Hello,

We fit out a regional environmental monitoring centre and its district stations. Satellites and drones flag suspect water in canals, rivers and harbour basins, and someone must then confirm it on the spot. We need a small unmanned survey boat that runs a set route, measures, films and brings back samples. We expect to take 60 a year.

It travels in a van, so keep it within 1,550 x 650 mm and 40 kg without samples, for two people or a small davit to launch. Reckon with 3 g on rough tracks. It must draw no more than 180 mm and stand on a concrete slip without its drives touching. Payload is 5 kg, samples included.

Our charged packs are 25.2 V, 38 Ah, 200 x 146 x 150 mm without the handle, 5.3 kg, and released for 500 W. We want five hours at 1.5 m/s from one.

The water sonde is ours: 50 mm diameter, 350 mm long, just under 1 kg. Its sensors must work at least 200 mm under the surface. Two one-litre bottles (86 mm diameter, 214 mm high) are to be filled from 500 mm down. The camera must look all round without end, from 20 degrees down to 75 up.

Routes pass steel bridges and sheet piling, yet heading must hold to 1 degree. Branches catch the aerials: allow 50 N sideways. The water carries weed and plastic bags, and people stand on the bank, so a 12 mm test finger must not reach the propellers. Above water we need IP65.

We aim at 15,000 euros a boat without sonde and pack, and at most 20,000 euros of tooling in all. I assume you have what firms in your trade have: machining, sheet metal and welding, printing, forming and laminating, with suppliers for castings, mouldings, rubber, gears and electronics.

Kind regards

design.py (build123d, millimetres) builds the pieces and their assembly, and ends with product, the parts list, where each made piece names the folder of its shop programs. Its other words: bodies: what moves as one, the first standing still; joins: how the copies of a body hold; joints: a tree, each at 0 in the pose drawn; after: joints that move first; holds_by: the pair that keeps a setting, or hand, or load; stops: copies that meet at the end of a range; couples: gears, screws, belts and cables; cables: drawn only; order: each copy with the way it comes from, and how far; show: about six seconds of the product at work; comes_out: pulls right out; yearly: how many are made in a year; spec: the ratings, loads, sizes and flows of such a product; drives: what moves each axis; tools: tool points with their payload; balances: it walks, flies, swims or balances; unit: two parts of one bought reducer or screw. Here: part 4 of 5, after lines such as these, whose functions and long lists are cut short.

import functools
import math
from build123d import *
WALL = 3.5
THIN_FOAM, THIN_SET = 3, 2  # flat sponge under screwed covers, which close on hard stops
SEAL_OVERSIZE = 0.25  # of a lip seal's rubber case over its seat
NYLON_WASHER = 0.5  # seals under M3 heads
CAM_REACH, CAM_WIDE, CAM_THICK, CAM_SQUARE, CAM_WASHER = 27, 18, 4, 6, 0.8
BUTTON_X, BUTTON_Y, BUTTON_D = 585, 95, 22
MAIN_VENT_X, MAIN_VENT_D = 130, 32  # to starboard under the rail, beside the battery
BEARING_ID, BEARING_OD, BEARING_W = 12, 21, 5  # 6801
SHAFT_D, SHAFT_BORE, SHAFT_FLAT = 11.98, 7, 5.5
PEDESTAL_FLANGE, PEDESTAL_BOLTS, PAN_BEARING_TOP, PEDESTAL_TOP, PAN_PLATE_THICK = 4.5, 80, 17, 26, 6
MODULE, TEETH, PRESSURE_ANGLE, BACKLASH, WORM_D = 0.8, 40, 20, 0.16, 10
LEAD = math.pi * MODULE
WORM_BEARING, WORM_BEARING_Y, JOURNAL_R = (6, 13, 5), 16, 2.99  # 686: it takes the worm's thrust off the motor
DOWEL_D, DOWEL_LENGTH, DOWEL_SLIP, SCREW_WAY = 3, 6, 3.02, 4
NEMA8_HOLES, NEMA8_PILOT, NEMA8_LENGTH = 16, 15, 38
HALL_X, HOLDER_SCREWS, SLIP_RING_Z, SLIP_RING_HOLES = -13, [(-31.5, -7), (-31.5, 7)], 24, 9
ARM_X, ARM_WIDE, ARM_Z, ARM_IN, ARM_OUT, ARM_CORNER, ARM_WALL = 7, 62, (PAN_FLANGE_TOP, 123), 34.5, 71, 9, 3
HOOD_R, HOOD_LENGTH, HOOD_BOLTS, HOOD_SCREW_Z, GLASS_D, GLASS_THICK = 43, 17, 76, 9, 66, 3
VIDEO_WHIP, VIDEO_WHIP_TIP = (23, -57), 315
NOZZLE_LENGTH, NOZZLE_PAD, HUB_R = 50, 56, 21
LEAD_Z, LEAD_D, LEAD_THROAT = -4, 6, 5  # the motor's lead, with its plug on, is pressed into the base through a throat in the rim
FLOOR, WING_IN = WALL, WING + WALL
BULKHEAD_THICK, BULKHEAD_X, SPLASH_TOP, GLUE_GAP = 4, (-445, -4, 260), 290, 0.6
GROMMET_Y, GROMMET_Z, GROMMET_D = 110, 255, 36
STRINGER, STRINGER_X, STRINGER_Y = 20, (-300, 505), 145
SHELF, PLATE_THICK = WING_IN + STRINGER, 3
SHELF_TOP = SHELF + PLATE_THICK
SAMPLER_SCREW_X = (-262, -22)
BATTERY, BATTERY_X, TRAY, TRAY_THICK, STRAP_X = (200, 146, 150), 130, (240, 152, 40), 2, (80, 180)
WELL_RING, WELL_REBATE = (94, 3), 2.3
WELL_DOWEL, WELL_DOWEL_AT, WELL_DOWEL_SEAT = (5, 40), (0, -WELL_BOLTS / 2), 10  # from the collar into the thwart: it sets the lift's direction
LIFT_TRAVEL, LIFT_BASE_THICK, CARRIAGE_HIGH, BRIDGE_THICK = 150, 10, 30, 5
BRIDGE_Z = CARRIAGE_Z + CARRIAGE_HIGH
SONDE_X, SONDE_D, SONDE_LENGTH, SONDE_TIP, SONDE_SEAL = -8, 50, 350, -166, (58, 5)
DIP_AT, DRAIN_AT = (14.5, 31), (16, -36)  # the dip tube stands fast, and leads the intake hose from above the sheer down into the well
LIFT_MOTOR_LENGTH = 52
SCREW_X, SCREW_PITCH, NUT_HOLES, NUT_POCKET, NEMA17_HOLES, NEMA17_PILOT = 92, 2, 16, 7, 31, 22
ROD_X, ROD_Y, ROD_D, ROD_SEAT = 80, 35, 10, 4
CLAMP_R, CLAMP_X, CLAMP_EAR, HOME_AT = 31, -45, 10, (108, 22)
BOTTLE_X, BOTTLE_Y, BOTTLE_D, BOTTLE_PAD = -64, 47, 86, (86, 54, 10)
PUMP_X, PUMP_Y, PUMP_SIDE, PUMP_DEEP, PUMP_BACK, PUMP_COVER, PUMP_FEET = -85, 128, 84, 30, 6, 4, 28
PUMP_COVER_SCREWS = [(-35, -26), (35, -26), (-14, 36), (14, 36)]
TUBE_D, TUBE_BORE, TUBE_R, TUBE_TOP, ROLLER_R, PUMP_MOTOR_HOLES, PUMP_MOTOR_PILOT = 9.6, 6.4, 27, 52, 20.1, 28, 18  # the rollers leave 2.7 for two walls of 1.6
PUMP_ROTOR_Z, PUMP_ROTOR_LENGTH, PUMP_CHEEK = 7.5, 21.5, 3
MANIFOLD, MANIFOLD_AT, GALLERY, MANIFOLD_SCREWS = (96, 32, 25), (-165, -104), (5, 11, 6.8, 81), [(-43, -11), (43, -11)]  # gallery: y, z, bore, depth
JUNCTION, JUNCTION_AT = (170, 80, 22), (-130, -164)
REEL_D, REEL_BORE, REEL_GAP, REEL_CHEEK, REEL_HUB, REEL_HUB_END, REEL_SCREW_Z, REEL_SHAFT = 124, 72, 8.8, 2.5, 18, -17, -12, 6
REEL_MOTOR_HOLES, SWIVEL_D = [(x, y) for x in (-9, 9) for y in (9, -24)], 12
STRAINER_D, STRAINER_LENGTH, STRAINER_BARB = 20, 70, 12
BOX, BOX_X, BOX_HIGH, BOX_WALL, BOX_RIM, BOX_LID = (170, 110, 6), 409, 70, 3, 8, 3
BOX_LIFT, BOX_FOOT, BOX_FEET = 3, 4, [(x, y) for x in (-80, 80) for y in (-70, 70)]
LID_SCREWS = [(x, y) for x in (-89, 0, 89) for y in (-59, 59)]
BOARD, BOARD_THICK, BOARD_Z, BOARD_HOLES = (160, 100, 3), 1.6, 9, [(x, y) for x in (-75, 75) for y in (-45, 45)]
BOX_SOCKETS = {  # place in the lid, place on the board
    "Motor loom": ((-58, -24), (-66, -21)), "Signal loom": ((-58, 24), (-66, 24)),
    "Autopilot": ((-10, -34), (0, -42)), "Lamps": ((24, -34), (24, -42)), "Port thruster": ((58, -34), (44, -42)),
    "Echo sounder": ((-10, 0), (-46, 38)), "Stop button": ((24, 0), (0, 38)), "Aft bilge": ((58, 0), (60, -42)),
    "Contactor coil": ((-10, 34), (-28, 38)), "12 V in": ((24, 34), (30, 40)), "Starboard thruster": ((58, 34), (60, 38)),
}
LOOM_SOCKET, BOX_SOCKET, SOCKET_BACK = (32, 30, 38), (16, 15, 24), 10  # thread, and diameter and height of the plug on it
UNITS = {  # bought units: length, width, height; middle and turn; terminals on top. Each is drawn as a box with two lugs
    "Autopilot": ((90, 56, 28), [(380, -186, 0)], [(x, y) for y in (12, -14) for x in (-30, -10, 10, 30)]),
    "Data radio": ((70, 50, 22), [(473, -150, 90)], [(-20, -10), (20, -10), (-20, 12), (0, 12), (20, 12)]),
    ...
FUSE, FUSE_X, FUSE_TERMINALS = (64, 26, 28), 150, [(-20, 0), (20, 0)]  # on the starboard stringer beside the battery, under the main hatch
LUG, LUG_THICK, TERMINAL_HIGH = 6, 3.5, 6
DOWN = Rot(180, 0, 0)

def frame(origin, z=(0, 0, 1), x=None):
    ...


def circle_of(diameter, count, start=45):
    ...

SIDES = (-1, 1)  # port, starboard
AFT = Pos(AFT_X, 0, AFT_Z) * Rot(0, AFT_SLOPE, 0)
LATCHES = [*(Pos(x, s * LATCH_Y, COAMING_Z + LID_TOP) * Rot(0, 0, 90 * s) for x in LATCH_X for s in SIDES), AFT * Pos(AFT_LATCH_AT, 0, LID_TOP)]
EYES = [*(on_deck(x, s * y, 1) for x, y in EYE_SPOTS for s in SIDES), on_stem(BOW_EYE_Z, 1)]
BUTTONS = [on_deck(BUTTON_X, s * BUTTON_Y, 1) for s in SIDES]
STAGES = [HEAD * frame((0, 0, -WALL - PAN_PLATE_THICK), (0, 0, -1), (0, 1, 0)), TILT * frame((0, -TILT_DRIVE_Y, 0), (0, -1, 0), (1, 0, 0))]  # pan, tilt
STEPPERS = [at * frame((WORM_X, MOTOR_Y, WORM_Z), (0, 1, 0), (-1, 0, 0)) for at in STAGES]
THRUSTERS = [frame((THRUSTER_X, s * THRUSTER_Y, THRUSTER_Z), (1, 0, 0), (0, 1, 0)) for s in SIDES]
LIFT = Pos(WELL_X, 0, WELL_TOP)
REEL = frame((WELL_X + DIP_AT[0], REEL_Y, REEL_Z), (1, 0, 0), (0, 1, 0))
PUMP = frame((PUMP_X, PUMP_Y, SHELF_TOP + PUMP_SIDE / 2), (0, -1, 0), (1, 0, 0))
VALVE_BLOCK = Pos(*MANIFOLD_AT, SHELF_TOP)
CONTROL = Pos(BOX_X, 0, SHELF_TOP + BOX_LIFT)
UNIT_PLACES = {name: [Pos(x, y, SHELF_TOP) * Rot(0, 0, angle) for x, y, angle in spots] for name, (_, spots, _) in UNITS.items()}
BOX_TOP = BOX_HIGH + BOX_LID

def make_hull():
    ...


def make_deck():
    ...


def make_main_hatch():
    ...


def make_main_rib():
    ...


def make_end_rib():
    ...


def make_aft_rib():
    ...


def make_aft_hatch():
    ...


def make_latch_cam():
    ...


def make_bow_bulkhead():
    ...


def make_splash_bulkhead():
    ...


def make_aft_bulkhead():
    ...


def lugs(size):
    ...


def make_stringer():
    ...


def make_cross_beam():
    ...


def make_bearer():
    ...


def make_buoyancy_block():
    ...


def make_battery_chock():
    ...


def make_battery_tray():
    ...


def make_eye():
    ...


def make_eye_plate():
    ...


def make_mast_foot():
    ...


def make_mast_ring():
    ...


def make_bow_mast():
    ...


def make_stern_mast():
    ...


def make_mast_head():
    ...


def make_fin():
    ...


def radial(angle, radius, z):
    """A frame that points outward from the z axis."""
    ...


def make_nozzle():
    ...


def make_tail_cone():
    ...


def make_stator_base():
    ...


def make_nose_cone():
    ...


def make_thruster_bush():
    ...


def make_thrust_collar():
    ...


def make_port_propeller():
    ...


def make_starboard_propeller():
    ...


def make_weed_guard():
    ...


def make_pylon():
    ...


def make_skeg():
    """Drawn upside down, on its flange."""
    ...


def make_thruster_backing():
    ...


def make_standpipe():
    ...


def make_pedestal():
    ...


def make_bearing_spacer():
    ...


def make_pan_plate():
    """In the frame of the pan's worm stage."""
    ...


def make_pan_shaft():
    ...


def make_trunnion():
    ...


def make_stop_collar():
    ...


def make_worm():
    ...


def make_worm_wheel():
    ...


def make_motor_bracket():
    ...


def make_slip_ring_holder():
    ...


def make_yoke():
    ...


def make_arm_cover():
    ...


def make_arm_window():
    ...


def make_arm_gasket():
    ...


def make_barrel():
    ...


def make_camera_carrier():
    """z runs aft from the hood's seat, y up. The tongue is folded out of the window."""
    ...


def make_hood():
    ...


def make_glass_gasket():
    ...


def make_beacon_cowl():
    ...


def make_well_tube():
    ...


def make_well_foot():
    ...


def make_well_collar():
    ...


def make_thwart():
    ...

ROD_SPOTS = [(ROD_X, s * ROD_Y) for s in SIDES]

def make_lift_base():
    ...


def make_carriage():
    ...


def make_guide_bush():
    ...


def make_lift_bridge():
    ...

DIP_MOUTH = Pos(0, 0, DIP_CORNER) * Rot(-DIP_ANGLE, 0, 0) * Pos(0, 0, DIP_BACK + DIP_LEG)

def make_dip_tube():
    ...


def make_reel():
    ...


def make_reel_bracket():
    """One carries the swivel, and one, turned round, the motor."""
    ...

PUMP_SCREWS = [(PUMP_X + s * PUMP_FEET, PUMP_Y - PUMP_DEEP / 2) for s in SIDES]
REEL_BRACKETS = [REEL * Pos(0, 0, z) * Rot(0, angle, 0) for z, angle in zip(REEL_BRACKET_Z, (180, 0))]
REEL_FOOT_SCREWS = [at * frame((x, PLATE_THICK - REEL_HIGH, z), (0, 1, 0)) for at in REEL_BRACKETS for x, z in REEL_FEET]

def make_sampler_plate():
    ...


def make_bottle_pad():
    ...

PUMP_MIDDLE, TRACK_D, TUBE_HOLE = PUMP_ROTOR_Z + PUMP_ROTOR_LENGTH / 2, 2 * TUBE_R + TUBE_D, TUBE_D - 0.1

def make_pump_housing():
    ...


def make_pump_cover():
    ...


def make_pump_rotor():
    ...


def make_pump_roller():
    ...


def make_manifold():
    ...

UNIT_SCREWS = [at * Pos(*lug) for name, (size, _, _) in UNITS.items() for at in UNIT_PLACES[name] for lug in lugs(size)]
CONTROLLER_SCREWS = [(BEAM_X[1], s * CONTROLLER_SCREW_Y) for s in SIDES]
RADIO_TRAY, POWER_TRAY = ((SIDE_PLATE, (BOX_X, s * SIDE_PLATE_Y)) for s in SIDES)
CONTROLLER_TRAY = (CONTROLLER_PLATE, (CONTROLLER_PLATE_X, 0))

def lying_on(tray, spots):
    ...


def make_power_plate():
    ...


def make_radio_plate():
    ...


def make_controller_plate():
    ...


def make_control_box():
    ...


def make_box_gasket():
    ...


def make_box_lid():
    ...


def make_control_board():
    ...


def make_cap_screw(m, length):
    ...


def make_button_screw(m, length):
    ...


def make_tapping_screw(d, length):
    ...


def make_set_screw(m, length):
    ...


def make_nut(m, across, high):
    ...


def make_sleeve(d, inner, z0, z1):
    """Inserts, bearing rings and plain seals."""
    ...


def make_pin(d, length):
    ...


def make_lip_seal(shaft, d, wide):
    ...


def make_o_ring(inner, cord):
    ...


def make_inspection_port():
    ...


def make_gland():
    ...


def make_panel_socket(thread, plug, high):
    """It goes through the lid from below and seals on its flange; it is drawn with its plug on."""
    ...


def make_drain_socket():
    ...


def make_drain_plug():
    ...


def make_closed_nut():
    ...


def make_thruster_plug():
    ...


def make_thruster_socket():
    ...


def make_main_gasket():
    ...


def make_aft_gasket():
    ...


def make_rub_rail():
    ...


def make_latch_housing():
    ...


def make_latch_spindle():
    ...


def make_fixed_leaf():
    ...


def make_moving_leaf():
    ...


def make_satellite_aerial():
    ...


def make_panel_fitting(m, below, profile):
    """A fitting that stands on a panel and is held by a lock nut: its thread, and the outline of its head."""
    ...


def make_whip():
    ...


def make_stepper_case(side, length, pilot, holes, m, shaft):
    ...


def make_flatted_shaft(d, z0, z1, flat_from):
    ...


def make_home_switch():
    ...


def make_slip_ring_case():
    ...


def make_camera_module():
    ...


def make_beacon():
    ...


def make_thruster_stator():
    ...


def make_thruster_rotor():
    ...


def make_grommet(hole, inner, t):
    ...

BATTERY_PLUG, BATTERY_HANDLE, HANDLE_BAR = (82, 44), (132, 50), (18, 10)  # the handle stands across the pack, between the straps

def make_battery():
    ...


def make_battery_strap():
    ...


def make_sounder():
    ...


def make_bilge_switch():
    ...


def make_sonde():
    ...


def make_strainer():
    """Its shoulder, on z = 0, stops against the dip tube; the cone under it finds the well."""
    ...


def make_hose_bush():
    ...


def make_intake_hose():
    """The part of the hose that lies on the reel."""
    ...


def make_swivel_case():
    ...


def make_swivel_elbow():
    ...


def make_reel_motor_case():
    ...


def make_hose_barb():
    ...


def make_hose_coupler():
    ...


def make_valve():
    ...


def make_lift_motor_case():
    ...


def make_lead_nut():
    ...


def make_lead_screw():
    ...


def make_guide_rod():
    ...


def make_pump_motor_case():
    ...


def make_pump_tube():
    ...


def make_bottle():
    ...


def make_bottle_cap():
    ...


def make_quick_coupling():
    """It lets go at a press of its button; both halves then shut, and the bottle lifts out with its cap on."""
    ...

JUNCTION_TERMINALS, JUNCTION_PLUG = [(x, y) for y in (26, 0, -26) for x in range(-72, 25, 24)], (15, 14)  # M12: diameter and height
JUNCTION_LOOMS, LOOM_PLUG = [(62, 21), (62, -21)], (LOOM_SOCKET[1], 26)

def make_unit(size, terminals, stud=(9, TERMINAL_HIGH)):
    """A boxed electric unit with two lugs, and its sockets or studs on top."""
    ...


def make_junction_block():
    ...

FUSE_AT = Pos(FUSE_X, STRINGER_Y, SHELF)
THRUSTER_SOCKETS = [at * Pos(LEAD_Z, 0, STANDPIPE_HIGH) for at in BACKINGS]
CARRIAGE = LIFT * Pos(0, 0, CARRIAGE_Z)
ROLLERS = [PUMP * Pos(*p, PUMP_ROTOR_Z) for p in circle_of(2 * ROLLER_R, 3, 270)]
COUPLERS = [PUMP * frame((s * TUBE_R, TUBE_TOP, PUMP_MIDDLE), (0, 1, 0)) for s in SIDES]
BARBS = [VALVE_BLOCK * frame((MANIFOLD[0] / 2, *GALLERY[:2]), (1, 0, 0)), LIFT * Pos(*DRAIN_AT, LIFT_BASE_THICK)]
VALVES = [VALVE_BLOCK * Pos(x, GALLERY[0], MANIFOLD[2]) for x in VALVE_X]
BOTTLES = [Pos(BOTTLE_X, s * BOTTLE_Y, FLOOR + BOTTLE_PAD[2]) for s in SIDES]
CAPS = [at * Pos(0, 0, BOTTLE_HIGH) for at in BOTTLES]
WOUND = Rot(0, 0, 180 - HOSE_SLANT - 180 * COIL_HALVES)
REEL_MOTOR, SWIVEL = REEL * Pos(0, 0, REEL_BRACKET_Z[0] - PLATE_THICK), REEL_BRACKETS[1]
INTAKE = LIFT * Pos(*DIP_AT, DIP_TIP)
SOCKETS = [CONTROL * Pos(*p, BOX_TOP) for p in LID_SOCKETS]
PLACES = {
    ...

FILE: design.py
    "Lead nut screw": [CARRIAGE * Pos(SCREW_X + x, y, CARRIAGE_HIGH - NUT_POCKET + 3.5) for x, y in circle_of(NUT_HOLES, 4)],
    "Guide rod": [LIFT * Pos(*p, LIFT_BASE_THICK - ROD_SEAT) for p in ROD_SPOTS],
    "Rod screw": [LIFT * Pos(*p) * end for end in (DOWN, Pos(0, 0, BRIDGE_Z + BRIDGE_THICK)) for p in ROD_SPOTS],
    "Lift bridge": [LIFT * Pos(0, 0, BRIDGE_Z)],
    "Carriage": [CARRIAGE],
    "Guide bush": [CARRIAGE * Pos(*p) for p in ROD_SPOTS],
    "Clamp insert": [CARRIAGE * frame((CLAMP_X, CLAMP_EAR, CARRIAGE_HIGH / 2), (0, 1, 0))],
    "Clamp screw": [CARRIAGE * frame((CLAMP_X, -CLAMP_EAR, CARRIAGE_HIGH / 2), (0, -1, 0))],
    "Sonde": [LIFT * Pos(SONDE_X, 0, SONDE_TIP)],
    "Dip tube": [LIFT * Pos(*DIP_AT)],
    "Hose bush": [LIFT * Pos(*DIP_AT) * DIP_MOUTH],
    "Strainer": [INTAKE],
    # Sampler
    "Sampler plate": [Pos(0, 0, SHELF)],
    "Sampler plate screw": [Pos(x, s * STRINGER_Y, SHELF_TOP) for s in SIDES for x in SAMPLER_SCREW_X],
    "Reel bracket": REEL_BRACKETS,
    "Reel foot screw": REEL_FOOT_SCREWS,
    "Reel motor case": [REEL_MOTOR],
    "Reel motor shaft": [REEL_MOTOR * WOUND],
    "Reel motor screw": [REEL_MOTOR * Pos(*p, PLATE_THICK) for p in REEL_MOTOR_HOLES],
    "Reel": [REEL * WOUND],
    "Reel insert": [REEL * WOUND * radial(90, REEL_HUB / 2, REEL_SCREW_Z)],
    "Reel screw": [REEL * WOUND * radial(90, REEL_SHAFT / 2 + 5.5, REEL_SCREW_Z)],
    "Swivel case": [SWIVEL],
    "Swivel elbow": [REEL * WOUND],
    "Swivel nut": [SWIVEL * Pos(0, 0, PLATE_THICK)],
    "Intake hose": [REEL * WOUND],
    "Pump housing": [PUMP],
    "Pump foot screw": [Pos(*p, SHELF) * DOWN for p in PUMP_SCREWS],
    "Pump motor case": [PUMP],
    "Pump motor shaft": [PUMP],
    "Pump motor screw": [PUMP * Pos(*p, PUMP_BACK - 2) for p in circle_of(PUMP_MOTOR_HOLES, 4)],
    "Pump rotor": [PUMP * Pos(0, 0, PUMP_ROTOR_Z)],
    "Pump roller": [at * Pos(0, 0, PUMP_CHEEK + 0.15) for at in ROLLERS],
    "Roller pin": [at * Pos(0, 0, (PUMP_ROTOR_LENGTH - 20) / 2) for at in ROLLERS],
    "Rotor screw": [PUMP * radial(90, 8.5, PUMP_MIDDLE)],
    "Pump tube": [PUMP * Pos(0, 0, PUMP_MIDDLE)],
    "Hose coupler": COUPLERS,
    "Pump cover": [PUMP * Pos(0, 0, PUMP_DEEP)],
    "Pump cover screw": [PUMP * Pos(*p, PUMP_DEEP + PUMP_COVER) for p in PUMP_COVER_SCREWS],
    "Manifold": [VALVE_BLOCK],
    "Manifold screw": [VALVE_BLOCK * Pos(*p, MANIFOLD[2]) for p in MANIFOLD_SCREWS],
    "Hose barb": BARBS,
    "Valve": VALVES[:2],
    "Flush valve": VALVES[2:],
    "Bottle pad": [Pos(BOTTLE_X, s * BOTTLE_Y, FLOOR) for s in SIDES],
    "Bottle": BOTTLES,
    "Bottle cap": CAPS,
    "Quick coupling": CAPS,
    "Junction block": [Pos(*JUNCTION_AT, SHELF_TOP)],
    "Junction screw": [Pos(JUNCTION_AT[0] + x, JUNCTION_AT[1], SHELF_TOP + LUG_THICK) for x, _ in lugs(JUNCTION)],
    # Electrics
    "Power plate": [Pos(0, 0, SHELF)],
    "Radio plate": [Pos(0, 0, SHELF)],
    "Controller plate": [Pos(0, 0, SHELF)],
    "Controller plate screw": [Pos(*p, SHELF_TOP) for p in CONTROLLER_SCREWS],
    "Autopilot": UNIT_PLACES["Autopilot"],
    "Data radio": UNIT_PLACES["Data radio"],
    "Router": UNIT_PLACES["Router"],
    "Converter": UNIT_PLACES["Converter"],
    "Fuse": [FUSE_AT],
    "Fuse insert": [FUSE_AT * Pos(*p) for p in lugs(FUSE)],
    "Fuse screw": [FUSE_AT * Pos(*p, LUG_THICK) for p in lugs(FUSE)],
    "Power module": UNIT_PLACES["Power module"],
    "Branch fuse": UNIT_PLACES["Branch fuse"],
    "Contactor": UNIT_PLACES["Contactor"],
    "Terminal block": UNIT_PLACES["Terminal block"],
    "Thruster controller": UNIT_PLACES["Thruster controller"],
    "Unit screw": [at * Pos(0, 0, LUG_THICK) for at in UNIT_SCREWS],
    "Control box": [CONTROL],
    "Box screw": [CONTROL * Pos(*p, BOX_FOOT) for p in BOX_FEET],
    "Box insert": [*(CONTROL * Pos(*p, BOARD_Z) for p in BOARD_HOLES), *(CONTROL * Pos(*p, BOX_HIGH) for p in LID_SCREWS)],
    "Control board": [CONTROL * Pos(0, 0, BOARD_Z)],
    "Board screw": [CONTROL * Pos(*p, BOARD_Z + BOARD_THICK) for p in BOARD_HOLES],
    "Box gasket": [CONTROL * Pos(0, 0, BOX_HIGH - THIN_SET)],
    "Box lid": [CONTROL * Pos(0, 0, BOX_TOP - BOX_LID)],
    "Lid screw": [CONTROL * Pos(*p, BOX_TOP) for p in LID_SCREWS],
    "Loom socket": SOCKETS[:2],
    "Loom socket nut": SOCKETS[:2],
    "Box socket": SOCKETS[2:],
    "Box socket nut": SOCKETS[2:],
}


def copies(piece, name):
    return [at * piece for at in PLACES[name]]


if __name__ == "__main__":
    assembly = Compound(children=[
        *copies(make_hull(), "Hull"),  # Hull
        *copies(make_deck(), "Deck"),  # Deck
        *copies(make_rub_rail(), "Rub rail"),  # Rub rail
        *copies(make_main_gasket(), "Main gasket"),  # Main gasket
        *copies(make_main_hatch(), "Main hatch"),  # Main hatch
        *copies(make_main_rib(), "Main rib"),  # Main rib
        *copies(make_end_rib(), "End rib"),  # End rib
        *copies(make_aft_gasket(), "Aft gasket"),  # Aft gasket
        *copies(make_aft_hatch(), "Aft hatch"),  # Aft hatch
        *copies(make_aft_rib(), "Aft rib"),  # Aft rib
        *copies(make_fixed_leaf(), "Fixed leaf"),  # Fixed leaf
        *copies(make_moving_leaf(), "Moving leaf"),  # Moving leaf
        *copies(make_button_screw(4, 12), "Hinge screw"),  # Hinge screw
        *copies(make_nut(4, 7, 5), "Hinge nut"),  # Hinge nut
        *copies(make_latch_housing(), "Latch housing"),  # Latch housing
        *copies(make_latch_spindle(), "Latch spindle"),  # Latch spindle
        *copies(make_nut(16, 20, 3.5), "Latch nut"),  # Latch nut
        *copies(make_latch_cam(), "Latch cam"),  # Latch cam
        *copies(make_sleeve(9, 4.3, 0, CAM_WASHER), "Cam washer"),  # Cam washer
        *copies(make_button_screw(4, 10), "Cam screw"),  # Cam screw
        *copies(make_bow_bulkhead(), "Bow bulkhead"),  # Bow bulkhead
        *copies(make_splash_bulkhead(), "Splash bulkhead"),  # Splash bulkhead
        *copies(make_aft_bulkhead(), "Aft bulkhead"),  # Aft bulkhead
        *copies(make_grommet(GROMMET_D, 26, BULKHEAD_THICK), "Grommet"),  # Grommet
        *copies(make_inspection_port(), "Inspection port"),  # Inspection port
        *copies(make_stringer(), "Stringer"),  # Stringer
        *copies(make_sleeve(5, 4, -6, 0), "Stringer insert"),  # Stringer insert
        *copies(make_cross_beam(), "Cross beam"),  # Cross beam
        *copies(make_sleeve(5, 4, -6, 0), "Beam insert"),  # Beam insert
        *copies(make_bearer(), "Bearer"),  # Bearer
        *copies(make_sleeve(5, 4, -6, 0), "Bearer insert"),  # Bearer insert
        *copies(make_buoyancy_block(), "Buoyancy block"),  # Buoyancy block
        *copies(make_battery_tray(), "Battery tray"),  # Battery tray
        *copies(make_cap_screw(4, 8), "Tray screw"),  # Tray screw
        *copies(make_battery(), "Battery"),  # Battery
        *copies(make_battery_chock(), "Battery chock"),  # Battery chock
        *copies(make_battery_strap(), "Battery strap"),  # Battery strap
        *copies(make_sounder(), "Echo sounder"),  # Echo sounder
        *copies(make_bilge_switch(), "Bilge switch"),  # Bilge switch
        *copies(make_eye(), "Eye"),  # Eye
        *copies(make_eye_plate(), "Eye plate"),  # Eye plate
        *copies(make_nut(6, 10, 3), "Eye nut"),  # Eye nut
        *copies(make_nut(6, 10, 7), "Eye lock nut"),  # Eye lock nut
        *copies(make_mast_foot(), "Mast foot"),  # Mast foot
        *copies(make_mast_ring(), "Mast ring"),  # Mast ring
        *copies(make_button_screw(4, 12), "Mast screw"),  # Mast screw
        *copies(make_bow_mast(), "Bow mast"),  # Bow mast
        *copies(make_stern_mast(), "Stern mast"),  # Stern mast
        *copies(make_mast_head(), "Mast head"),  # Mast head
        *copies(make_satellite_aerial(), "Satellite aerial"),  # Satellite aerial
        *copies(make_gland(), "Coax gland"),  # Coax gland
        *copies(make_nut(12, 15, 4), "Gland nut"),  # Gland nut
        *copies(make_panel_fitting(16, 16, [(11, 0), (11, 4), (8, 4), (8, 14)]), "Whip socket"),  # Whip socket
        *copies(make_nut(16, 20, 3.5), "Socket nut"),  # Socket nut
        *copies(make_whip(), "Whip"),  # Whip
        *copies(make_fin(), "Fin"),  # Fin
        *copies(make_sleeve(5, 4, -6, 0), "Fin insert"),  # Fin insert
        *copies(make_button_screw(4, 10), "Fin screw"),  # Fin screw
        *copies(make_pin(10, 44), "Cellular aerial"),  # Cellular aerial
        *copies(make_panel_fitting(6, 10, [(5, 0), (5, 6), (3.5, 8), (3, 26), (2, 28)]), "Handset aerial"),  # Handset aerial
        *copies(make_nut(6, 10, 3), "Aerial nut"),  # Aerial nut
        *copies(make_panel_fitting(BUTTON_D, 32, [(12.5, 0), (12.5, 2), (9, 3), (8, 3), (8, 5)]), "Power button"),  # Power button

        *copies(make_panel_fitting(BUTTON_D, 36, [(14, 0), (14, 3), (9, 3), (9, 8), (15, 8), (15, 12), (9, 15)]), "Stop button"),  # Stop button
        *copies(make_nut(22, 26, 4), "Button nut"),  # Button nut
        *copies(make_panel_fitting(12, 20, [(7.5, 0), (7.5, 2), (4, 5)]), "Red lamp"),  # Red lamp
        *copies(make_panel_fitting(12, 20, [(7.5, 0), (7.5, 2), (4, 5)]), "Green lamp"),  # Green lamp
        *copies(make_panel_fitting(12, 10, [(8.5, 0), (8.5, 5), (7, 7)]), "Vent"),  # Vent
        *copies(make_nut(12, 15, 4), "Transom nut"),  # Transom nut
        *copies(make_nut(12, 15, 4), "Bow vent nut"),  # Bow vent nut
        *copies(make_panel_fitting(MAIN_VENT_D, 12, [(20, 0), (20, 9), (17, 12)]), "Main vent"),  # Main vent
        *copies(make_nut(32, 36, 5), "Main vent nut"),  # Main vent nut
        *copies(make_drain_socket(), "Drain socket"),  # Drain socket
        *copies(make_drain_plug(), "Drain plug"),  # Drain plug
        *copies(make_nozzle(), "Nozzle"),  # Nozzle
        *copies(make_sleeve(5, 4, -6, 0), "Nozzle insert"),  # Nozzle insert
        *copies(make_stator_base(), "Stator base"),  # Stator base
        *copies(make_thruster_bush(), "Thruster bush"),  # Thruster bush
        *copies(make_thruster_stator(), "Thruster stator"),  # Thruster stator
        *copies(make_thruster_rotor(), "Thruster rotor"),  # Thruster rotor
        *copies(make_thrust_collar(), "Thrust collar"),  # Thrust collar
        *copies(make_set_screw(3, 3), "Collar screw"),  # Collar screw
        *copies(make_port_propeller(), "Port propeller"),  # Port propeller
        *copies(make_starboard_propeller(), "Starboard propeller"),  # Starboard propeller
        *copies(make_button_screw(3, 6), "Propeller screw"),  # Propeller screw
        *copies(make_nose_cone(), "Nose cone"),  # Nose cone
        *copies(make_tapping_screw(2.9, 9.5), "Nose screw"),  # Nose screw
        *copies(make_tapping_screw(2.9, 9.5), "Foot screw"),  # Foot screw
        *copies(make_weed_guard(), "Weed guard"),  # Weed guard
        *copies(make_tapping_screw(2.9, 9.5), "Guard screw"),  # Guard screw
        *copies(make_tail_cone(), "Tail cone"),  # Tail cone
        *copies(make_sleeve(4, 3, -6, 0), "Tail insert"),  # Tail insert
        *copies(make_button_screw(3, 8), "Tail screw"),  # Tail screw
        *copies(make_pylon(), "Pylon"),  # Pylon
        *copies(make_cap_screw(4, 12), "Pylon screw"),  # Pylon screw
        *copies(make_thruster_plug(), "Thruster plug"),  # Thruster plug
        *copies(make_skeg(), "Skeg"),  # Skeg
        *copies(make_thruster_backing(), "Thruster backing"),  # Thruster backing
        *copies(make_closed_nut(), "Closed nut"),  # Closed nut
        *copies(make_button_screw(5, 25), "Thruster bolt"),  # Thruster bolt
        *copies(make_standpipe(), "Standpipe"),  # Standpipe
        *copies(make_thruster_socket(), "Thruster socket"),  # Thruster socket
        *copies(make_pedestal(), "Pedestal"),  # Pedestal
        *copies(make_button_screw(6, 14), "Pedestal screw"),  # Pedestal screw
        *copies(make_pan_plate(), "Pan plate"),  # Pan plate
        *copies(make_sleeve(BEARING_OD, 15.3, 0, BEARING_W), "Pan outer ring"),  # Pan outer ring
        *copies(make_sleeve(14.9, BEARING_ID, 0, BEARING_W), "Pan inner ring"),  # Pan inner ring
        *copies(make_bearing_spacer(), "Bearing spacer"),  # Bearing spacer
        *copies(make_lip_seal(15, 24 + SEAL_OVERSIZE, 5), "Pan seal"),  # Pan seal
        *copies(make_pan_shaft(), "Pan shaft"),  # Pan shaft
        *copies(make_slip_ring_holder(), "Slip ring holder"),  # Slip ring holder
        *copies(make_cap_screw(3, 8), "Holder screw"),  # Holder screw
        *copies(make_slip_ring_case(), "Slip ring case"),  # Slip ring case
        *copies(make_pin(SHAFT_BORE - 0.04, 28), "Slip ring rotor"),  # Slip ring rotor
        *copies(make_tapping_screw(2.2, 6.5), "Slip ring screw"),  # Slip ring screw
        *copies(make_worm_wheel(), "Worm wheel"),  # Worm wheel
        *copies(make_set_screw(3, 3), "Wheel screw"),  # Wheel screw
        *copies(make_pin(3, 2), "Magnet"),  # Magnet
        *copies(make_home_switch(), "Home switch"),  # Home switch
        *copies(make_motor_bracket(), "Motor bracket"),  # Motor bracket
        *copies(make_pin(DOWEL_D, DOWEL_LENGTH), "Bracket dowel"),  # Bracket dowel
        *copies(make_cap_screw(3, 6), "Bracket screw"),  # Bracket screw
        *copies(make_sleeve(WORM_BEARING[1] - 0.02, 8.4, 0, WORM_BEARING[2]), "Worm outer ring"),  # Worm outer ring
        *copies(make_sleeve(8, WORM_BEARING[0], 0, WORM_BEARING[2]), "Worm inner ring"),  # Worm inner ring
        *copies(make_stepper_case(20, NEMA8_LENGTH, NEMA8_PILOT, NEMA8_HOLES, 2, 4), "Stepper case"),  # Stepper case
        *copies(make_flatted_shaft(4, 3 - NEMA8_LENGTH, 20, 2), "Stepper shaft"),  # Stepper shaft
        *copies(make_cap_screw(2, 5), "Stepper screw"),  # Stepper screw
        *copies(make_worm(), "Worm"),  # Worm
        *copies(make_set_screw(3, 4), "Worm screw"),  # Worm screw
        *copies(make_yoke(), "Yoke"),  # Yoke
        *copies(make_cap_screw(3, 10), "Yoke screw"),  # Yoke screw
        *copies(make_sleeve(4, 3, -6, 0), "Bracket insert"),  # Bracket insert
        *copies(make_sleeve(4, 3, -6, 0), "Cover insert"),  # Cover insert
        *copies(make_lip_seal(12, 18, 3), "Tilt seal"),  # Tilt seal
        *copies(make_sleeve(BEARING_OD, 15.3, 0, BEARING_W), "Tilt outer ring"),  # Tilt outer ring
        *copies(make_sleeve(14.9, BEARING_ID, 0, BEARING_W), "Tilt inner ring"),  # Tilt inner ring
        *copies(make_arm_gasket(), "Arm gasket"),  # Arm gasket
        *copies(make_arm_cover(), "Arm cover"),  # Arm cover
        *copies(make_arm_window(), "Arm window"),  # Arm window
        *copies(make_sleeve(7, 3.2, 0, NYLON_WASHER), "Cover washer"),  # Cover washer
        *copies(make_button_screw(3, 10), "Cover screw"),  # Cover screw
        *copies(make_panel_fitting(6, 8, [(4.5, 0), (4.5, 8), (2.5, 14), (1.5, 30), (1.5, VIDEO_WHIP_TIP - ARM_Z[1])]), "Video whip"),  # Video whip
        *copies(make_barrel(), "Barrel"),  # Barrel
        *copies(make_trunnion(), "Trunnion"),  # Trunnion
        *copies(make_sleeve(4, 3, -4, 0), "Trunnion insert"),  # Trunnion insert
        *copies(make_set_screw(3, 6), "Trunnion screw"),  # Trunnion screw
        *copies(make_stop_collar(), "Stop collar"),  # Stop collar
        *copies(make_cap_screw(3, 8), "Stop screw"),  # Stop screw
        *copies(make_camera_module(), "Camera module"),  # Camera module
        *copies(make_camera_carrier(), "Camera carrier"),  # Camera carrier
        *copies(make_sleeve(7, 3.2, 0, NYLON_WASHER), "Module washer"),  # Module washer
        *copies(make_cap_screw(3, 10), "Module screw"),  # Module screw
        *copies(make_glass_gasket(), "Glass gasket"),  # Glass gasket
        *copies(make_pin(GLASS_D - 1, GLASS_THICK), "Glass"),  # Glass
        *copies(make_hood(), "Hood"),  # Hood
        *copies(make_sleeve(4, 3, -4, 0), "Hood insert"),  # Hood insert
        *copies(make_cap_screw(3, 16), "Hood screw"),  # Hood screw
        *copies(make_sleeve(9, 8, -8, 0), "Beacon insert"),  # Beacon insert
        *copies(make_beacon_cowl(), "Beacon cowl"),  # Beacon cowl
        *copies(make_beacon(), "Beacon"),  # Beacon
        *copies(make_well_tube(), "Well tube"),  # Well tube
        *copies(make_well_foot(), "Well foot"),  # Well foot
        *copies(make_thwart(), "Thwart"),  # Thwart
        *copies(make_well_collar(), "Well collar"),  # Well collar
        *copies(make_pin(*WELL_DOWEL), "Well dowel"),  # Well dowel
        *copies(make_o_ring(*WELL_RING), "Well ring"),  # Well ring
        *copies(make_lift_base(), "Lift base"),  # Lift base
        *copies(make_cap_screw(5, 25), "Well screw"),  # Well screw
        *copies(make_lip_seal(SONDE_D, SONDE_SEAL[0] + SEAL_OVERSIZE, SONDE_SEAL[1]), "Sonde seal"),  # Sonde seal
        *copies(make_lift_motor_case(), "Lift motor case"),  # Lift motor case
        *copies(make_sleeve(12, 6, 3 - LIFT_MOTOR_LENGTH, 0), "Lift motor rotor"),  # Lift motor rotor
        *copies(make_cap_screw(3, 10), "Lift motor screw"),  # Lift motor screw
        *copies(make_lead_screw(), "Lead screw"),  # Lead screw
        *copies(make_lead_nut(), "Lead nut"),  # Lead nut
        *copies(make_tapping_screw(2.9, 9.5), "Lead nut screw"),  # Lead nut screw
        *copies(make_guide_rod(), "Guide rod"),  # Guide rod
        *copies(make_cap_screw(5, 16), "Rod screw"),  # Rod screw
        *copies(make_lift_bridge(), "Lift bridge"),  # Lift bridge
        *copies(make_carriage(), "Carriage"),  # Carriage
        *copies(make_guide_bush(), "Guide bush"),  # Guide bush
        *copies(make_sleeve(5, 4, -6, 0), "Clamp insert"),  # Clamp insert
        *copies(make_cap_screw(4, 20), "Clamp screw"),  # Clamp screw
        *copies(make_sonde(), "Sonde"),  # Sonde
        *copies(make_dip_tube(), "Dip tube"),  # Dip tube
        *copies(make_hose_bush(), "Hose bush"),  # Hose bush
        *copies(make_strainer(), "Strainer"),  # Strainer
        *copies(make_sampler_plate(), "Sampler plate"),  # Sampler plate
        *copies(make_cap_screw(4, 8), "Sampler plate screw"),  # Sampler plate screw
        *copies(make_reel_bracket(), "Reel bracket"),  # Reel bracket
        *copies(make_button_screw(3, 6), "Reel foot screw"),  # Reel foot screw
        *copies(make_reel_motor_case(), "Reel motor case"),  # Reel motor case
        *copies(make_flatted_shaft(REEL_SHAFT, -20, 17, 3), "Reel motor shaft"),  # Reel motor shaft
        *copies(make_button_screw(3, 8), "Reel motor screw"),  # Reel motor screw
        *copies(make_reel(), "Reel"),  # Reel
        *copies(make_sleeve(4, 3, -4, 0), "Reel insert"),  # Reel insert
        *copies(make_set_screw(3, 6), "Reel screw"),  # Reel screw
        *copies(make_swivel_case(), "Swivel case"),  # Swivel case
        *copies(make_swivel_elbow(), "Swivel elbow"),  # Swivel elbow
        *copies(make_nut(12, 15, 4), "Swivel nut"),  # Swivel nut
        *copies(make_intake_hose(), "Intake hose"),  # Intake hose
        *copies(make_pump_housing(), "Pump housing"),  # Pump housing
        *copies(make_button_screw(4, 12), "Pump foot screw"),  # Pump foot screw
        *copies(make_pump_motor_case(), "Pump motor case"),  # Pump motor case
        *copies(make_flatted_shaft(8, -20, 26, 8), "Pump motor shaft"),  # Pump motor shaft
        *copies(make_button_screw(3, 8), "Pump motor screw"),  # Pump motor screw
        *copies(make_pump_rotor(), "Pump rotor"),  # Pump rotor
        *copies(make_pump_roller(), "Pump roller"),  # Pump roller
        *copies(make_pin(4.98, 20), "Roller pin"),  # Roller pin
        *copies(make_set_screw(4, 5), "Rotor screw"),  # Rotor screw
        *copies(make_pump_tube(), "Pump tube"),  # Pump tube
        *copies(make_hose_coupler(), "Hose coupler"),  # Hose coupler
        *copies(make_pump_cover(), "Pump cover"),  # Pump cover
        *copies(make_button_screw(4, 12), "Pump cover screw"),  # Pump cover screw
        *copies(make_manifold(), "Manifold"),  # Manifold
        *copies(make_cap_screw(3, 30), "Manifold screw"),  # Manifold screw
        *copies(make_hose_barb(), "Hose barb"),  # Hose barb
        *copies(make_valve(), "Valve"),  # Valve
        *copies(make_valve(), "Flush valve"),  # Flush valve
        *copies(make_bottle_pad(), "Bottle pad"),  # Bottle pad
        *copies(make_bottle(), "Bottle"),  # Bottle
        *copies(make_bottle_cap(), "Bottle cap"),  # Bottle cap
        *copies(make_quick_coupling(), "Quick coupling"),  # Quick coupling
        *copies(make_junction_block(), "Junction block"),  # Junction block
        *copies(make_button_screw(3, 6), "Junction screw"),  # Junction screw
        *copies(make_power_plate(), "Power plate"),  # Power plate
        *copies(make_radio_plate(), "Radio plate"),  # Radio plate
        *copies(make_controller_plate(), "Controller plate"),  # Controller plate
        *copies(make_button_screw(4, 8), "Controller plate screw"),  # Controller plate screw
        *copies(make_unit(*UNITS["Autopilot"][::2]), "Autopilot"),  # Autopilot
        *copies(make_unit(*UNITS["Data radio"][::2]), "Data radio"),  # Data radio
        *copies(make_unit(*UNITS["Router"][::2]), "Router"),  # Router
        *copies(make_unit(*UNITS["Converter"][::2]), "Converter"),  # Converter
        *copies(make_unit(FUSE, FUSE_TERMINALS), "Fuse"),  # Fuse
        *copies(make_sleeve(4, 3, -6, 0), "Fuse insert"),  # Fuse insert
        *copies(make_button_screw(3, 8), "Fuse screw"),  # Fuse screw
        *copies(make_unit(*UNITS["Power module"][::2]), "Power module"),  # Power module
        *copies(make_unit(*UNITS["Branch fuse"][::2]), "Branch fuse"),  # Branch fuse
        *copies(make_unit(*UNITS["Contactor"][::2]), "Contactor"),  # Contactor
        *copies(make_unit(*UNITS["Terminal block"][::2]), "Terminal block"),  # Terminal block
        *copies(make_unit(*UNITS["Thruster controller"][::2]), "Thruster controller"),  # Thruster controller
        *copies(make_button_screw(3, 6), "Unit screw"),  # Unit screw
        *copies(make_control_box(), "Control box"),  # Control box
        *copies(make_cap_screw(4, 16), "Box screw"),  # Box screw
        *copies(make_sleeve(4, 3, -4, 0), "Box insert"),  # Box insert
        *copies(make_control_board(), "Control board"),  # Control board
        *copies(make_cap_screw(3, 6), "Board screw"),  # Board screw
        *copies(make_box_gasket(), "Box gasket"),  # Box gasket
        *copies(make_box_lid(), "Box lid"),  # Box lid
        *copies(make_cap_screw(3, 8), "Lid screw"),  # Lid screw
        *copies(make_panel_socket(*LOOM_SOCKET), "Loom socket"),  # Loom socket
        *copies(make_nut(32, 36, 5), "Loom socket nut"),  # Loom socket nut
        *copies(make_panel_socket(*BOX_SOCKET), "Box socket"),  # Box socket
        *copies(make_nut(16, 20, 3.5), "Box socket nut"),  # Box socket nut
    ])


# ======== Product ========
ALU, SHEET, SS, NYLON, ACETAL, EPDM = "aluminium 6061-T6", "aluminium 5052-H32", "stainless steel 316", "PA12", "acetal (POM)", "rubber EPDM"
WHITE, GREY, BLACK, PALE, ANODISED, A4 = "#f2f4f8 plastic", "#b4b8bc plastic", "black plastic", "#b9c0d2 paint", "anodised aluminium", "stainless steel"
PHENOLIC, BROWN = "phenolic laminate", "#6b4a2a plastic"  # for bushes that run wet
UP, BELOW, AHEAD, ASTERN = (0, 0, 1), (0, 0, -1), (-1, 0, 0), (1, 0, 0)


def made(folder, material, finish, **more):
    return {"folder": folder, "material": material, "finish": finish, **more}


def bought(what, finish=None, grams=None, **more):
    return {key: value for key, value in {"bought": what, "finish": finish, "grams": grams, **more}.items() if value}


def male(d, pitch, z0, z1, at=(0, 0)):
    return {"male": True, "d": d, "pitch": pitch, "from": [*at, z0], "to": [*at, z1]}


def female(d, pitch, z0, z1, at=(0, 0)):
    return {**male(d, pitch, z0, z1, at), "male": False}


def point(at, *p):
    return [round(v, 3) for v in (at * Pos(*p or (0, 0, 0))).position]


def axis(at, x=0, y=0, z=1):
    return [round(v, 5) for v in (at * Pos(x, y, z)).position - at.position]


def each(*names, share=(0, 1)):
    """The names of all copies of these pieces, or of the k-th of n equal shares."""
    k, n = share
    return [f"{name}-{i + 1}" for name in names for i in range(len(PLACES[name])) if i * n // len(PLACES[name]) == k]


def joined(how, host, *names):
    """Joins each copy to the copy of host that it belongs to."""
    hosts = each(host) if host in PLACES else [host]
    return [[copy, hosts[i * len(hosts) // len(each(name))], how] for name in names for i, copy in enumerate(each(name))]


def put(*names, way=None, back=False, travel=60, share=(0, 1)):
    """Steps for pieces or single copies. A copy comes from its own +z, or with back from its -z, unless a way is given."""
    steps = []
    for name in names:
        ways = {}
        for copy in each(name, share=share) if name in PLACES else [name]:
            piece, _, number = copy.rpartition("-")
            ways.setdefault(tuple(way or axis(PLACES[piece][int(number) - 1], z=-1 if back else 1)), []).append(copy)
        steps += [{"put": some, "from": list(side), "travel": travel} for side, some in ways.items()]
    return steps


def unit(*parts, way, travel=60):
    return [{"put": list(parts), "from": list(way), "travel": travel}]


def group(name, first, *steps):
    return [{"group": name, "steps": [{"put": first if isinstance(first, list) else [first]}, *(step for some in steps for step in some)]}]


def thruster_steps(k):
    mine, n = dict(share=(k, 2)), k + 1
    return group(
        f"thruster motor {n}", f"Stator base-{n}", put("Thruster bush", **mine), unit(f"Thruster stator-{n}", f"Thruster rotor-{n}", way=ASTERN),
        put("Thrust collar", "Collar screw", **mine), put(("Port propeller", "Starboard propeller")[k]), put("Propeller screw", **mine),
        put("Nose cone", back=True, **mine), put("Nose screw", **mine),
    ) + group(
        f"thruster {n}", f"Nozzle-{n}", put("Nozzle insert", "Tail insert", **mine), put(f"@thruster motor {n}", way=AHEAD, travel=80), put("Foot screw", **mine),
        put("Weed guard", back=True, **mine), put("Guard screw", "Tail cone", "Tail screw", "Pylon", "Pylon screw", "Thruster plug", **mine),
    ) + group(f"backing {n}", f"Thruster backing-{n}", put("Closed nut", **mine))


def eye_steps(k):
    """An eye with its nuts and plate, built aside; and the steps that bolt it through the shell."""
    mine = dict(share=(k, 5))
    aside = group(f"eye {k + 1}", f"Eye-{k + 1}", put("Eye nut", back=True, **mine), put(f"Eye plate-{2 * k + 1}", back=True))
    return aside, put(f"@eye {k + 1}", way=axis(EYES[k])) + put(f"Eye plate-{2 * k + 2}", "Eye lock nut", travel=30, **mine)


def latch_steps(k):
    mine = dict(share=(k, 5))
    return unit(*each("Latch housing", "Latch spindle", **mine), way=axis(LATCHES[k])) + put("Latch nut", **mine)


def motor_steps(k):
    """A stepper with its bracket and worm, built aside; and the steps that screw it down and turn the wheel into mesh."""
    mine, n = dict(share=(k, 2)), k + 1
    aside = group(f"stepper {n}", [f"Stepper case-{n}", f"Stepper shaft-{n}"], put("Worm", "Worm screw", **mine)) + group(
        f"worm drive {n}", f"Motor bracket-{n}", bearing("Worm", n, axis(STEPPERS[k])), put(f"@stepper {n}", way=axis(STEPPERS[k], z=-1)), put("Stepper screw", **mine))
    wheel = {"put": [("@pan wheel", "@tilt wheel")[k]], "from": axis(STAGES[k]), "travel": 70, "at": point(STAGES[k]), "lead": LEAD * TEETH * WORM_D / MODULE}
    return aside, put("Bracket dowel", **mine) + put(f"@worm drive {n}", way=axis(STAGES[k])) + put("Bracket screw", **mine) + [wheel]


def bearing(name, n, way):
    return unit(f"{name} outer ring-{n}", f"{name} inner ring-{n}", way=way)


def plate_steps(name, tray):
    """A plate with the units and screws that lie on it, built aside."""
    lying = lambda piece: [copy for copy, at in zip(each(piece), PLACES[piece]) if lying_on(tray, [(at.position.X, at.position.Y)])]
    return group(name.lower(), f"{name}-1", *(unit(*lying(piece), way=UP) for piece in (*UNITS, "Unit screw") if lying(piece)))


ORDER = [
    *thruster_steps(0), *thruster_steps(1), *(step for k in range(5) for step in eye_steps(k)[0]), *motor_steps(0)[0], *motor_steps(1)[0],
    *group("pedestal", "Pedestal-1", bearing("Pan", 1, BELOW), put("Bearing spacer", back=True), bearing("Pan", 2, BELOW), put("Pan seal", "Pan shaft", travel=70)),
    *group("pan wheel", "Worm wheel-1", put("Magnet-1", back=True)),
    *group("tilt wheel", "Worm wheel-2", put("Magnet-2", "Trunnion-1", back=True), put("Wheel screw-2")),
    *group("tilt stop", "Stop collar-1", put("Trunnion-2", back=True), put("Stop screw")),
    *group("yoke", "Yoke-1", put("Bracket insert", "Cover insert"), put("Tilt seal", travel=15), bearing("Tilt", 1, (0, -1, 0)), bearing("Tilt", 2, (0, 1, 0)), put("Home switch-2")),
    *group("camera carrier", "Camera carrier-1", put("Camera module")),
    *group("camera", "Barrel-1", put("Trunnion insert", "Beacon insert", "Hood insert"), put("@camera carrier", way=AHEAD),
           put("Module washer", "Module screw", "Glass gasket-1", "Glass", "Glass gasket-2", "Hood", "Hood screw")),
    *(step for n in (1, 2) for step in group(f"fin {n}", f"Fin-{n}", put("Fin insert", share=(n - 1, 2)), put(f"Cellular aerial-{n}", back=True))),
    *group("aft hatch", "Aft hatch-1", put("Aft rib", share=(0, 2)), put("Aft rib", share=(1, 2)), latch_steps(4), unit("Fixed leaf-1", "Moving leaf-1", way=axis(AFT)), put("Hinge screw", "Hinge nut", share=(1, 2))),
    *group("main hatch", "Main hatch-1", *(latch_steps(k) for k in range(4)), put("Main rib", "End rib")),
    *group("deck", "Deck-1", put("Main gasket", "Aft gasket"), *(eye_steps(k)[1] for k in range(4)),
           put("Mast foot", "Mast ring", "Mast screw", "Coax gland", "Gland nut", "Bow mast", "Stern mast", "Mast head", "Satellite aerial", "Whip socket", "Socket nut", "Whip"),
           put("@fin 1", "@fin 2", way=UP), put("Fin screw", "Handset aerial", "Aerial nut-1", "Power button", "Stop button", "Button nut"),
           put("@aft hatch", way=axis(AFT)), put("Hinge screw", "Hinge nut", share=(0, 2)), put("@main hatch", way=UP), put("Latch cam", back=True), put("Cam washer", "Cam screw"),
           put("@pedestal", way=UP), put("Pan plate", "Pedestal screw", "Home switch-1"), motor_steps(0)[1], put("Wheel screw-1"),
           put("Slip ring holder"), unit("Slip ring case-1", "Slip ring rotor-1", way=BELOW), put("Slip ring screw", "Holder screw"),  # the slip ring centres its holder, which is tightened last
           put("@yoke", way=UP), put("Yoke screw", travel=100), put("@camera", way=UP, travel=100), motor_steps(1)[1], put("@tilt stop", way=(0, 1, 0), travel=70),
           put("Trunnion screw", "Beacon cowl", "Beacon"), [{"put": ["Aerial nut-2"], "from": [0, -1, 0], "travel": 40}], put("Video whip"),
           put("Arm gasket", "Arm cover", "Arm window", "Cover washer", "Cover screw")),
    *group("carriage", "Carriage-1", put("Guide bush", "Clamp insert"), put("Magnet-3", back=True)),
    *group("lift", "Lift base-1", put("Sonde seal", "Hose barb-2"), unit("Lift motor case-1", "Lift motor rotor-1", way=BELOW), put("Lift motor screw", "Guide rod"),
           put("Rod screw", share=(0, 2)), put("@carriage", way=UP), unit("Lead screw-1", "Lead nut-1", way=UP, travel=220), put("Lead nut screw", "Lift bridge"),
           put("Rod screw", share=(1, 2)), put("Home switch-3"), put("Sonde", "Dip tube", travel=380), put("Clamp screw", "Hose bush"), put("Strainer", back=True)),
    *group("pump rotor", "Pump rotor-1", *(put(f"Pump roller-{k + 1}", way=axis(PUMP, *p, 0)) for k, p in enumerate(circle_of(2, 3, 270))), put("Roller pin")),
    *group("pump", "Pump housing-1", unit("Pump motor case-1", "Pump motor shaft-1", way=axis(PUMP, z=-1)), put("Pump motor screw"), put("@pump rotor", way=axis(PUMP)), put("Rotor screw"),
           [{"put": ["Pump tube-1"], "in_place": "threaded"}], put("Hose coupler", "Pump cover", "Pump cover screw")),
    *group("swivel", "Reel bracket-2", unit("Swivel case-1", "Swivel elbow-1", way=AHEAD), put("Swivel nut")),
    *group("sampler", "Sampler plate-1", put("Reel bracket-1", way=UP), put("Reel foot screw", share=(0, 2)), unit("Reel motor case-1", "Reel motor shaft-1", way=AHEAD),
           put("Reel motor screw", "Reel", "Reel insert", "Reel screw"), put("@swivel", way=ASTERN), put("Reel foot screw", share=(1, 2)), [{"put": ["Intake hose-1"], "in_place": "wound"}],
           put("@pump", way=UP), put("Pump foot screw", "Manifold", "Manifold screw", "Hose barb-1", "Valve", "Flush valve", "Junction block", "Junction screw")),
    *group("box lid", "Box lid-1", put("Loom socket", "Box socket", back=True), put("Loom socket nut", "Box socket nut")),
    *group("control box", "Control box-1", put("Box insert", "Control board", "Board screw", "Box gasket"), put("@box lid", way=UP), put("Lid screw")),
    *plate_steps("Power plate", POWER_TRAY), *plate_steps("Radio plate", RADIO_TRAY), *plate_steps("Controller plate", CONTROLLER_TRAY),
    *group("well collar", "Well collar-1", put("Well dowel")),
    *(step for n, name in enumerate(("Bow", "Splash", "Aft")) for step in group(f"bulkhead {n + 1}", f"{name} bulkhead-1", put(*each("Grommet")[n:n + 1 + n // 2], back=True), put("Inspection port", "Vent-2", "Bow vent nut") if n == 0 else [])),
    *(step for n in (1, 2) for step in group(f"bottle {n}", f"Bottle-{n}", unit(f"Bottle cap-{n}", f"Quick coupling-{n}", way=UP))),
    {"put": ["Hull-1"]},
    *eye_steps(4)[1], *put("Red lamp", "Green lamp", "Vent-1", "Transom nut", "Main vent", "Main vent nut", "Drain socket"), *put("Drain plug", back=True),
    *put("Stringer", "Stringer insert", "Fuse insert", "Cross beam", "Beam insert", "Bearer", "Bearer insert", "Well foot", "Well tube", "Thwart", "@well collar", "Echo sounder", "Bilge switch", "Bottle pad", way=UP, travel=320),
    *put("@bulkhead 1", "@bulkhead 2", "@bulkhead 3", "Buoyancy block", "@backing 1", "@backing 2", "Standpipe", "Thruster socket", way=UP, travel=320),
    *put("Skeg", "@thruster 1", "@thruster 2", way=BELOW, travel=150), *put("Thruster bolt", "Battery tray", "Tray screw", "Battery chock", "Fuse", "Fuse screw", "Well ring", travel=320),
    *put("@lift", "Well screw", "@sampler", "Sampler plate screw", "@controller plate", "Controller plate screw", "@power plate", "@radio plate", "@control box", "Box screw", "Battery", "@bottle 1", "@bottle 2", way=UP, travel=420),
    {"put": each("Battery strap"), "in_place": "tied"},
    *put("@deck", way=UP, travel=200),  # the deck is bonded on with its hatches open; plates, control box, battery and bottles go in afterwards, and the hatches are latched last. Here they are drawn shut
    {"put": ["Rub rail-1"], "in_place": "wound"},  # it is stretched round the boat and pushed over the flanges
]


# ---- Cables
def lead(d, finish, *corners):
    """A cable through corners, each rounded to over three diameters. A corner is a point on the hull, or (body, point)."""
    bodies, points = zip(*((c[0], Vector(*c[1])) if isinstance(c[0], str) else ("hull", Vector(*c)) for c in corners))
    ways = [(b - a).normalized() for a, b in zip(points, points[1:])]
    stations = [(bodies[0], points[0], ways[0])]
    for body, corner, before, after in zip(bodies[1:], points[1:], ways, ways[1:]):
        back = 3.4 * d * math.tan(math.radians(before.get_angle(after)) / 2)
        stations += [(body, corner - before * back, before), (body, corner + after * back, after)] if back > 0.2 else [(body, corner, after)]
    stations.append((bodies[-1], points[-1], ways[-1]))
    return {"d": d, "finish": finish, "through": [[body, [round(v, 2) for v in at], [round(v, 3) for v in way]] for body, at, way in stations]}


def hop(d, finish, start, end, z, *via):
    """A cable that leaves one terminal upright, runs level at z and enters the next upright."""
    return lead(d, finish, start, *((x, y, z) for x, y in (start[:2], *via, end[:2])), end)


def terminal(name, k, copy=0):
    size, _, terminals = UNITS[name]
    return point(UNIT_PLACES[name][copy], *terminals[k], size[2] + TERMINAL_HIGH)


def junction(k):
    return point(PLACES["Junction block"][0], *JUNCTION_TERMINALS[k], JUNCTION[2] + JUNCTION_PLUG[1])


def socket(name):
    """The top of the plug in this socket of the control box."""
    return point(CONTROL, *BOX_SOCKETS[name][0], BOX_TOP + (LOOM_SOCKET if name.endswith("loom") else BOX_SOCKET)[2])


def pigtail(name):
    (above, below), d = BOX_SOCKETS[name], 8 if name.endswith("loom") else 3
    return lead(d, SIGNAL, *(point(CONTROL, *spot, z) for spot, z in ((above, BOX_HIGH - SOCKET_BACK), (above, 50), (below, 30), (below, BOARD_Z + BOARD_THICK))))


def loom(name, d, finish, k, high, y, z):
    """From the control box up to high, through both grommets at y and z, to the junction block."""
    start, end = socket(name), point(PLACES["Junction block"][0], *JUNCTION_LOOMS[k], JUNCTION[2] + LOOM_PLUG[1])
    return lead(d, finish, start, (*start[:2], high), (start[0], y, high), (AFT_WALL + 12 - 8 * k, y, z), (-25, y, z), (*end[:2], z), end)


def to_fitting(d, finish, start, z, at, below, *via):
    """From a terminal up to z, and along the axis of a panel fitting into its back."""
    return lead(d, finish, start, *((x, y, z) for x, y in (start[:2], *via)), point(at, 0, 0, -below - 5 * d - 8), point(at, 0, 0, -below))


def on(body, at, *points):
    return [(body, point(at, *p)) for p in points]


RED, DARK, SIGNAL, COAX, HOSE = "red rubber", "black rubber", "grey rubber", "#8a5a2b rubber", "#e8dcc0 rubber"
PLUS, MINUS = 1, 0  # the two terminal blocks
PLUG = [point(PLACES["Battery"][0], BATTERY_PLUG[0] + s * 6, BATTERY_PLUG[1], BATTERY[2] + 16) for s in SIDES]
FUSE_STUDS = [point(FUSE_AT, *p, FUSE[2] + TERMINAL_HIGH) for p in FUSE_TERMINALS]
WAY = -GROMMET_Y  # signals run to port, power to starboard
SLIP_RING_END = 12 - SLIP_RING_Z - WALL - PAN_PLATE_THICK
CORD_AT = point(INTAKE, 0, 0, 2 * STRAINER_BARB)
AFT_WALL, BOW_WALL = BULKHEAD_X[2] + 25, BULKHEAD_X[0] - 25

# Rails. 25.2 V (29.4 full), 10 mm2: battery, 60 A fuse, power module, terminal blocks; through the contactor to both thruster controllers (30 A each, 6 mm2), three phases on to each stator.
# The power module tells the autopilot the voltage and the spent charge, and the boat turns home at 25 % left or when a bilge sensor is wet. The autopilot holds the thrusters until sonde and intake are stowed.
# 12 V, 10 A: converter, behind the 10 A branch fuse and the power button; fused outputs to board, autopilot, data radio and router. On the board each branch has its own fuse, so that none can drop the contactor:
# 1 A for controller and contactor coil; self-resetting 0.5 A for the sonde, 0.5 A for the sounder, 0.75 A for camera and beacon (through the 2 A slip ring), 0.2 A for bilge sensors and red lamp.
# 12 V drive rail, 8 A fuse: through the stop button; A4988 drivers for pan, tilt (0.6 A) and lift (1.2 A), VNH5019 for the pump (2 A, 4.8 A peak), DRV8871 for the reel (1.3 A), and behind 1.5 A MOSFETs for
# three valves and the lift's brake. The stop button's second contact lies in the lead of the contactor's coil; the green lamp lies across the coil, and shows that the thrusters are live.
# 5 V and 3.3 V, 1 A: on the board, for the controller and the RS-485 line to sonde and sounder, and behind 0.2 A for the three home switches and the encoders of pump and reel. The bilge sensors' 12 V are divided to 2.8.
# The RS-485 line has a TVS array at each of its two sockets.
# The pump's encoder counts out each sample, 4.1 ml a turn, and shows a stall. Past a full bottle the water leaves by the flush valve's relief to the well, never to the other bottle.
# The reel's encoder gives the depth, counted from where the strainer stops at the dip tube. Flushing brings water from that depth to the sonde in its well.
# The motor loom and the signal loom reach the junction block, from which each drive and sensor of the wet bay has its own lead. Tilt motor, tilt switch and camera pass the slip ring.
# Heat: the 35 W of the aft bay pass into the three plates, the air and the wetted hull, and warm the plates by about 30 K.
# A thruster's three phases and each signal lead are drawn as one cable. Cables are tied to plates and bulkheads, and each hose has a spring clip on its barb; ties and clips aren't drawn
CABLES = [
    hop(7, RED, PLUG[0], FUSE_STUDS[0], 228),
    hop(7, RED, FUSE_STUDS[1], terminal("Power module", 0), GROMMET_Z + 4, (230, GROMMET_Y), (AFT_WALL, GROMMET_Y)),
    hop(7, DARK, PLUG[1], terminal("Terminal block", 0, MINUS), GROMMET_Z - 4, (PLUG[1][0], GROMMET_Y), (AFT_WALL, GROMMET_Y)),
    hop(7, RED, terminal("Power module", 1), terminal("Terminal block", 1, PLUS), 232),
    hop(7, RED, terminal("Terminal block", 3, PLUS), terminal("Contactor", 0), 250, (446, 156)),
    *(hop(5, RED, terminal("Contactor", 1), terminal("Thruster controller", 0, k), 252 - 8 * k, (546 - 12 * k, 150)) for k in (0, 1)),
    *(hop(5, DARK, terminal("Terminal block", 2 + k, MINUS), terminal("Thruster controller", 1, k), 220 - 8 * k, (512 + 12 * k, 97)) for k in (0, 1)),
    *(hop(LEAD_D, DARK, terminal("Thruster controller", 3, k), point(at, 0, 0, 18), 228) for k, at in enumerate(THRUSTER_SOCKETS)),
    *(lead(LEAD_D, DARK, point(at, 0, NOZZLE_PAD, LEAD_Z), point(at, 0, 14, LEAD_Z)) for at in THRUSTERS),
    hop(3, RED, terminal("Terminal block", 0, PLUS), terminal("Branch fuse", 0), 202, (420, 90)),
    to_fitting(3, RED, terminal("Branch fuse", 1), 296, BUTTONS[0] * Pos(0, -4), 32, (590, 73)),
    to_fitting(3, RED, terminal("Converter", 0), 290, BUTTONS[0] * Pos(0, 4), 32, (545, 120)),
    hop(3, DARK, terminal("Converter", 1), terminal("Terminal block", 1, MINUS), 216, (326, 160)),
    hop(5, DARK, terminal("Converter", 2), socket("12 V in"), 304),
    hop(4, DARK, terminal("Converter", 3), terminal("Autopilot", 2), 228, (312, 140), (312, -150)),
    hop(4, DARK, terminal("Converter", 4), terminal("Data radio", 3), 262, (510, 110), (510, -100), (461, -100)),
    hop(4, DARK, terminal("Converter", 5), terminal("Router", 2), 268, (516, 100), (516, -80)),
    hop(3, SIGNAL, terminal("Power module", 2), terminal("Autopilot", 4), 222, (307, 138), (307, -200)),
    hop(4, SIGNAL, terminal("Contactor", 2), socket("Contactor coil"), 284),
    to_fitting(5, SIGNAL, socket("Stop button"), 284, BUTTONS[1], 36),
    *(hop(4, SIGNAL, terminal("Thruster controller", 2, k), socket(f"{side} thruster"), 304) for k, side in enumerate(("Port", "Starboard"))),
    hop(5, SIGNAL, terminal("Autopilot", 3), socket("Autopilot"), 286),
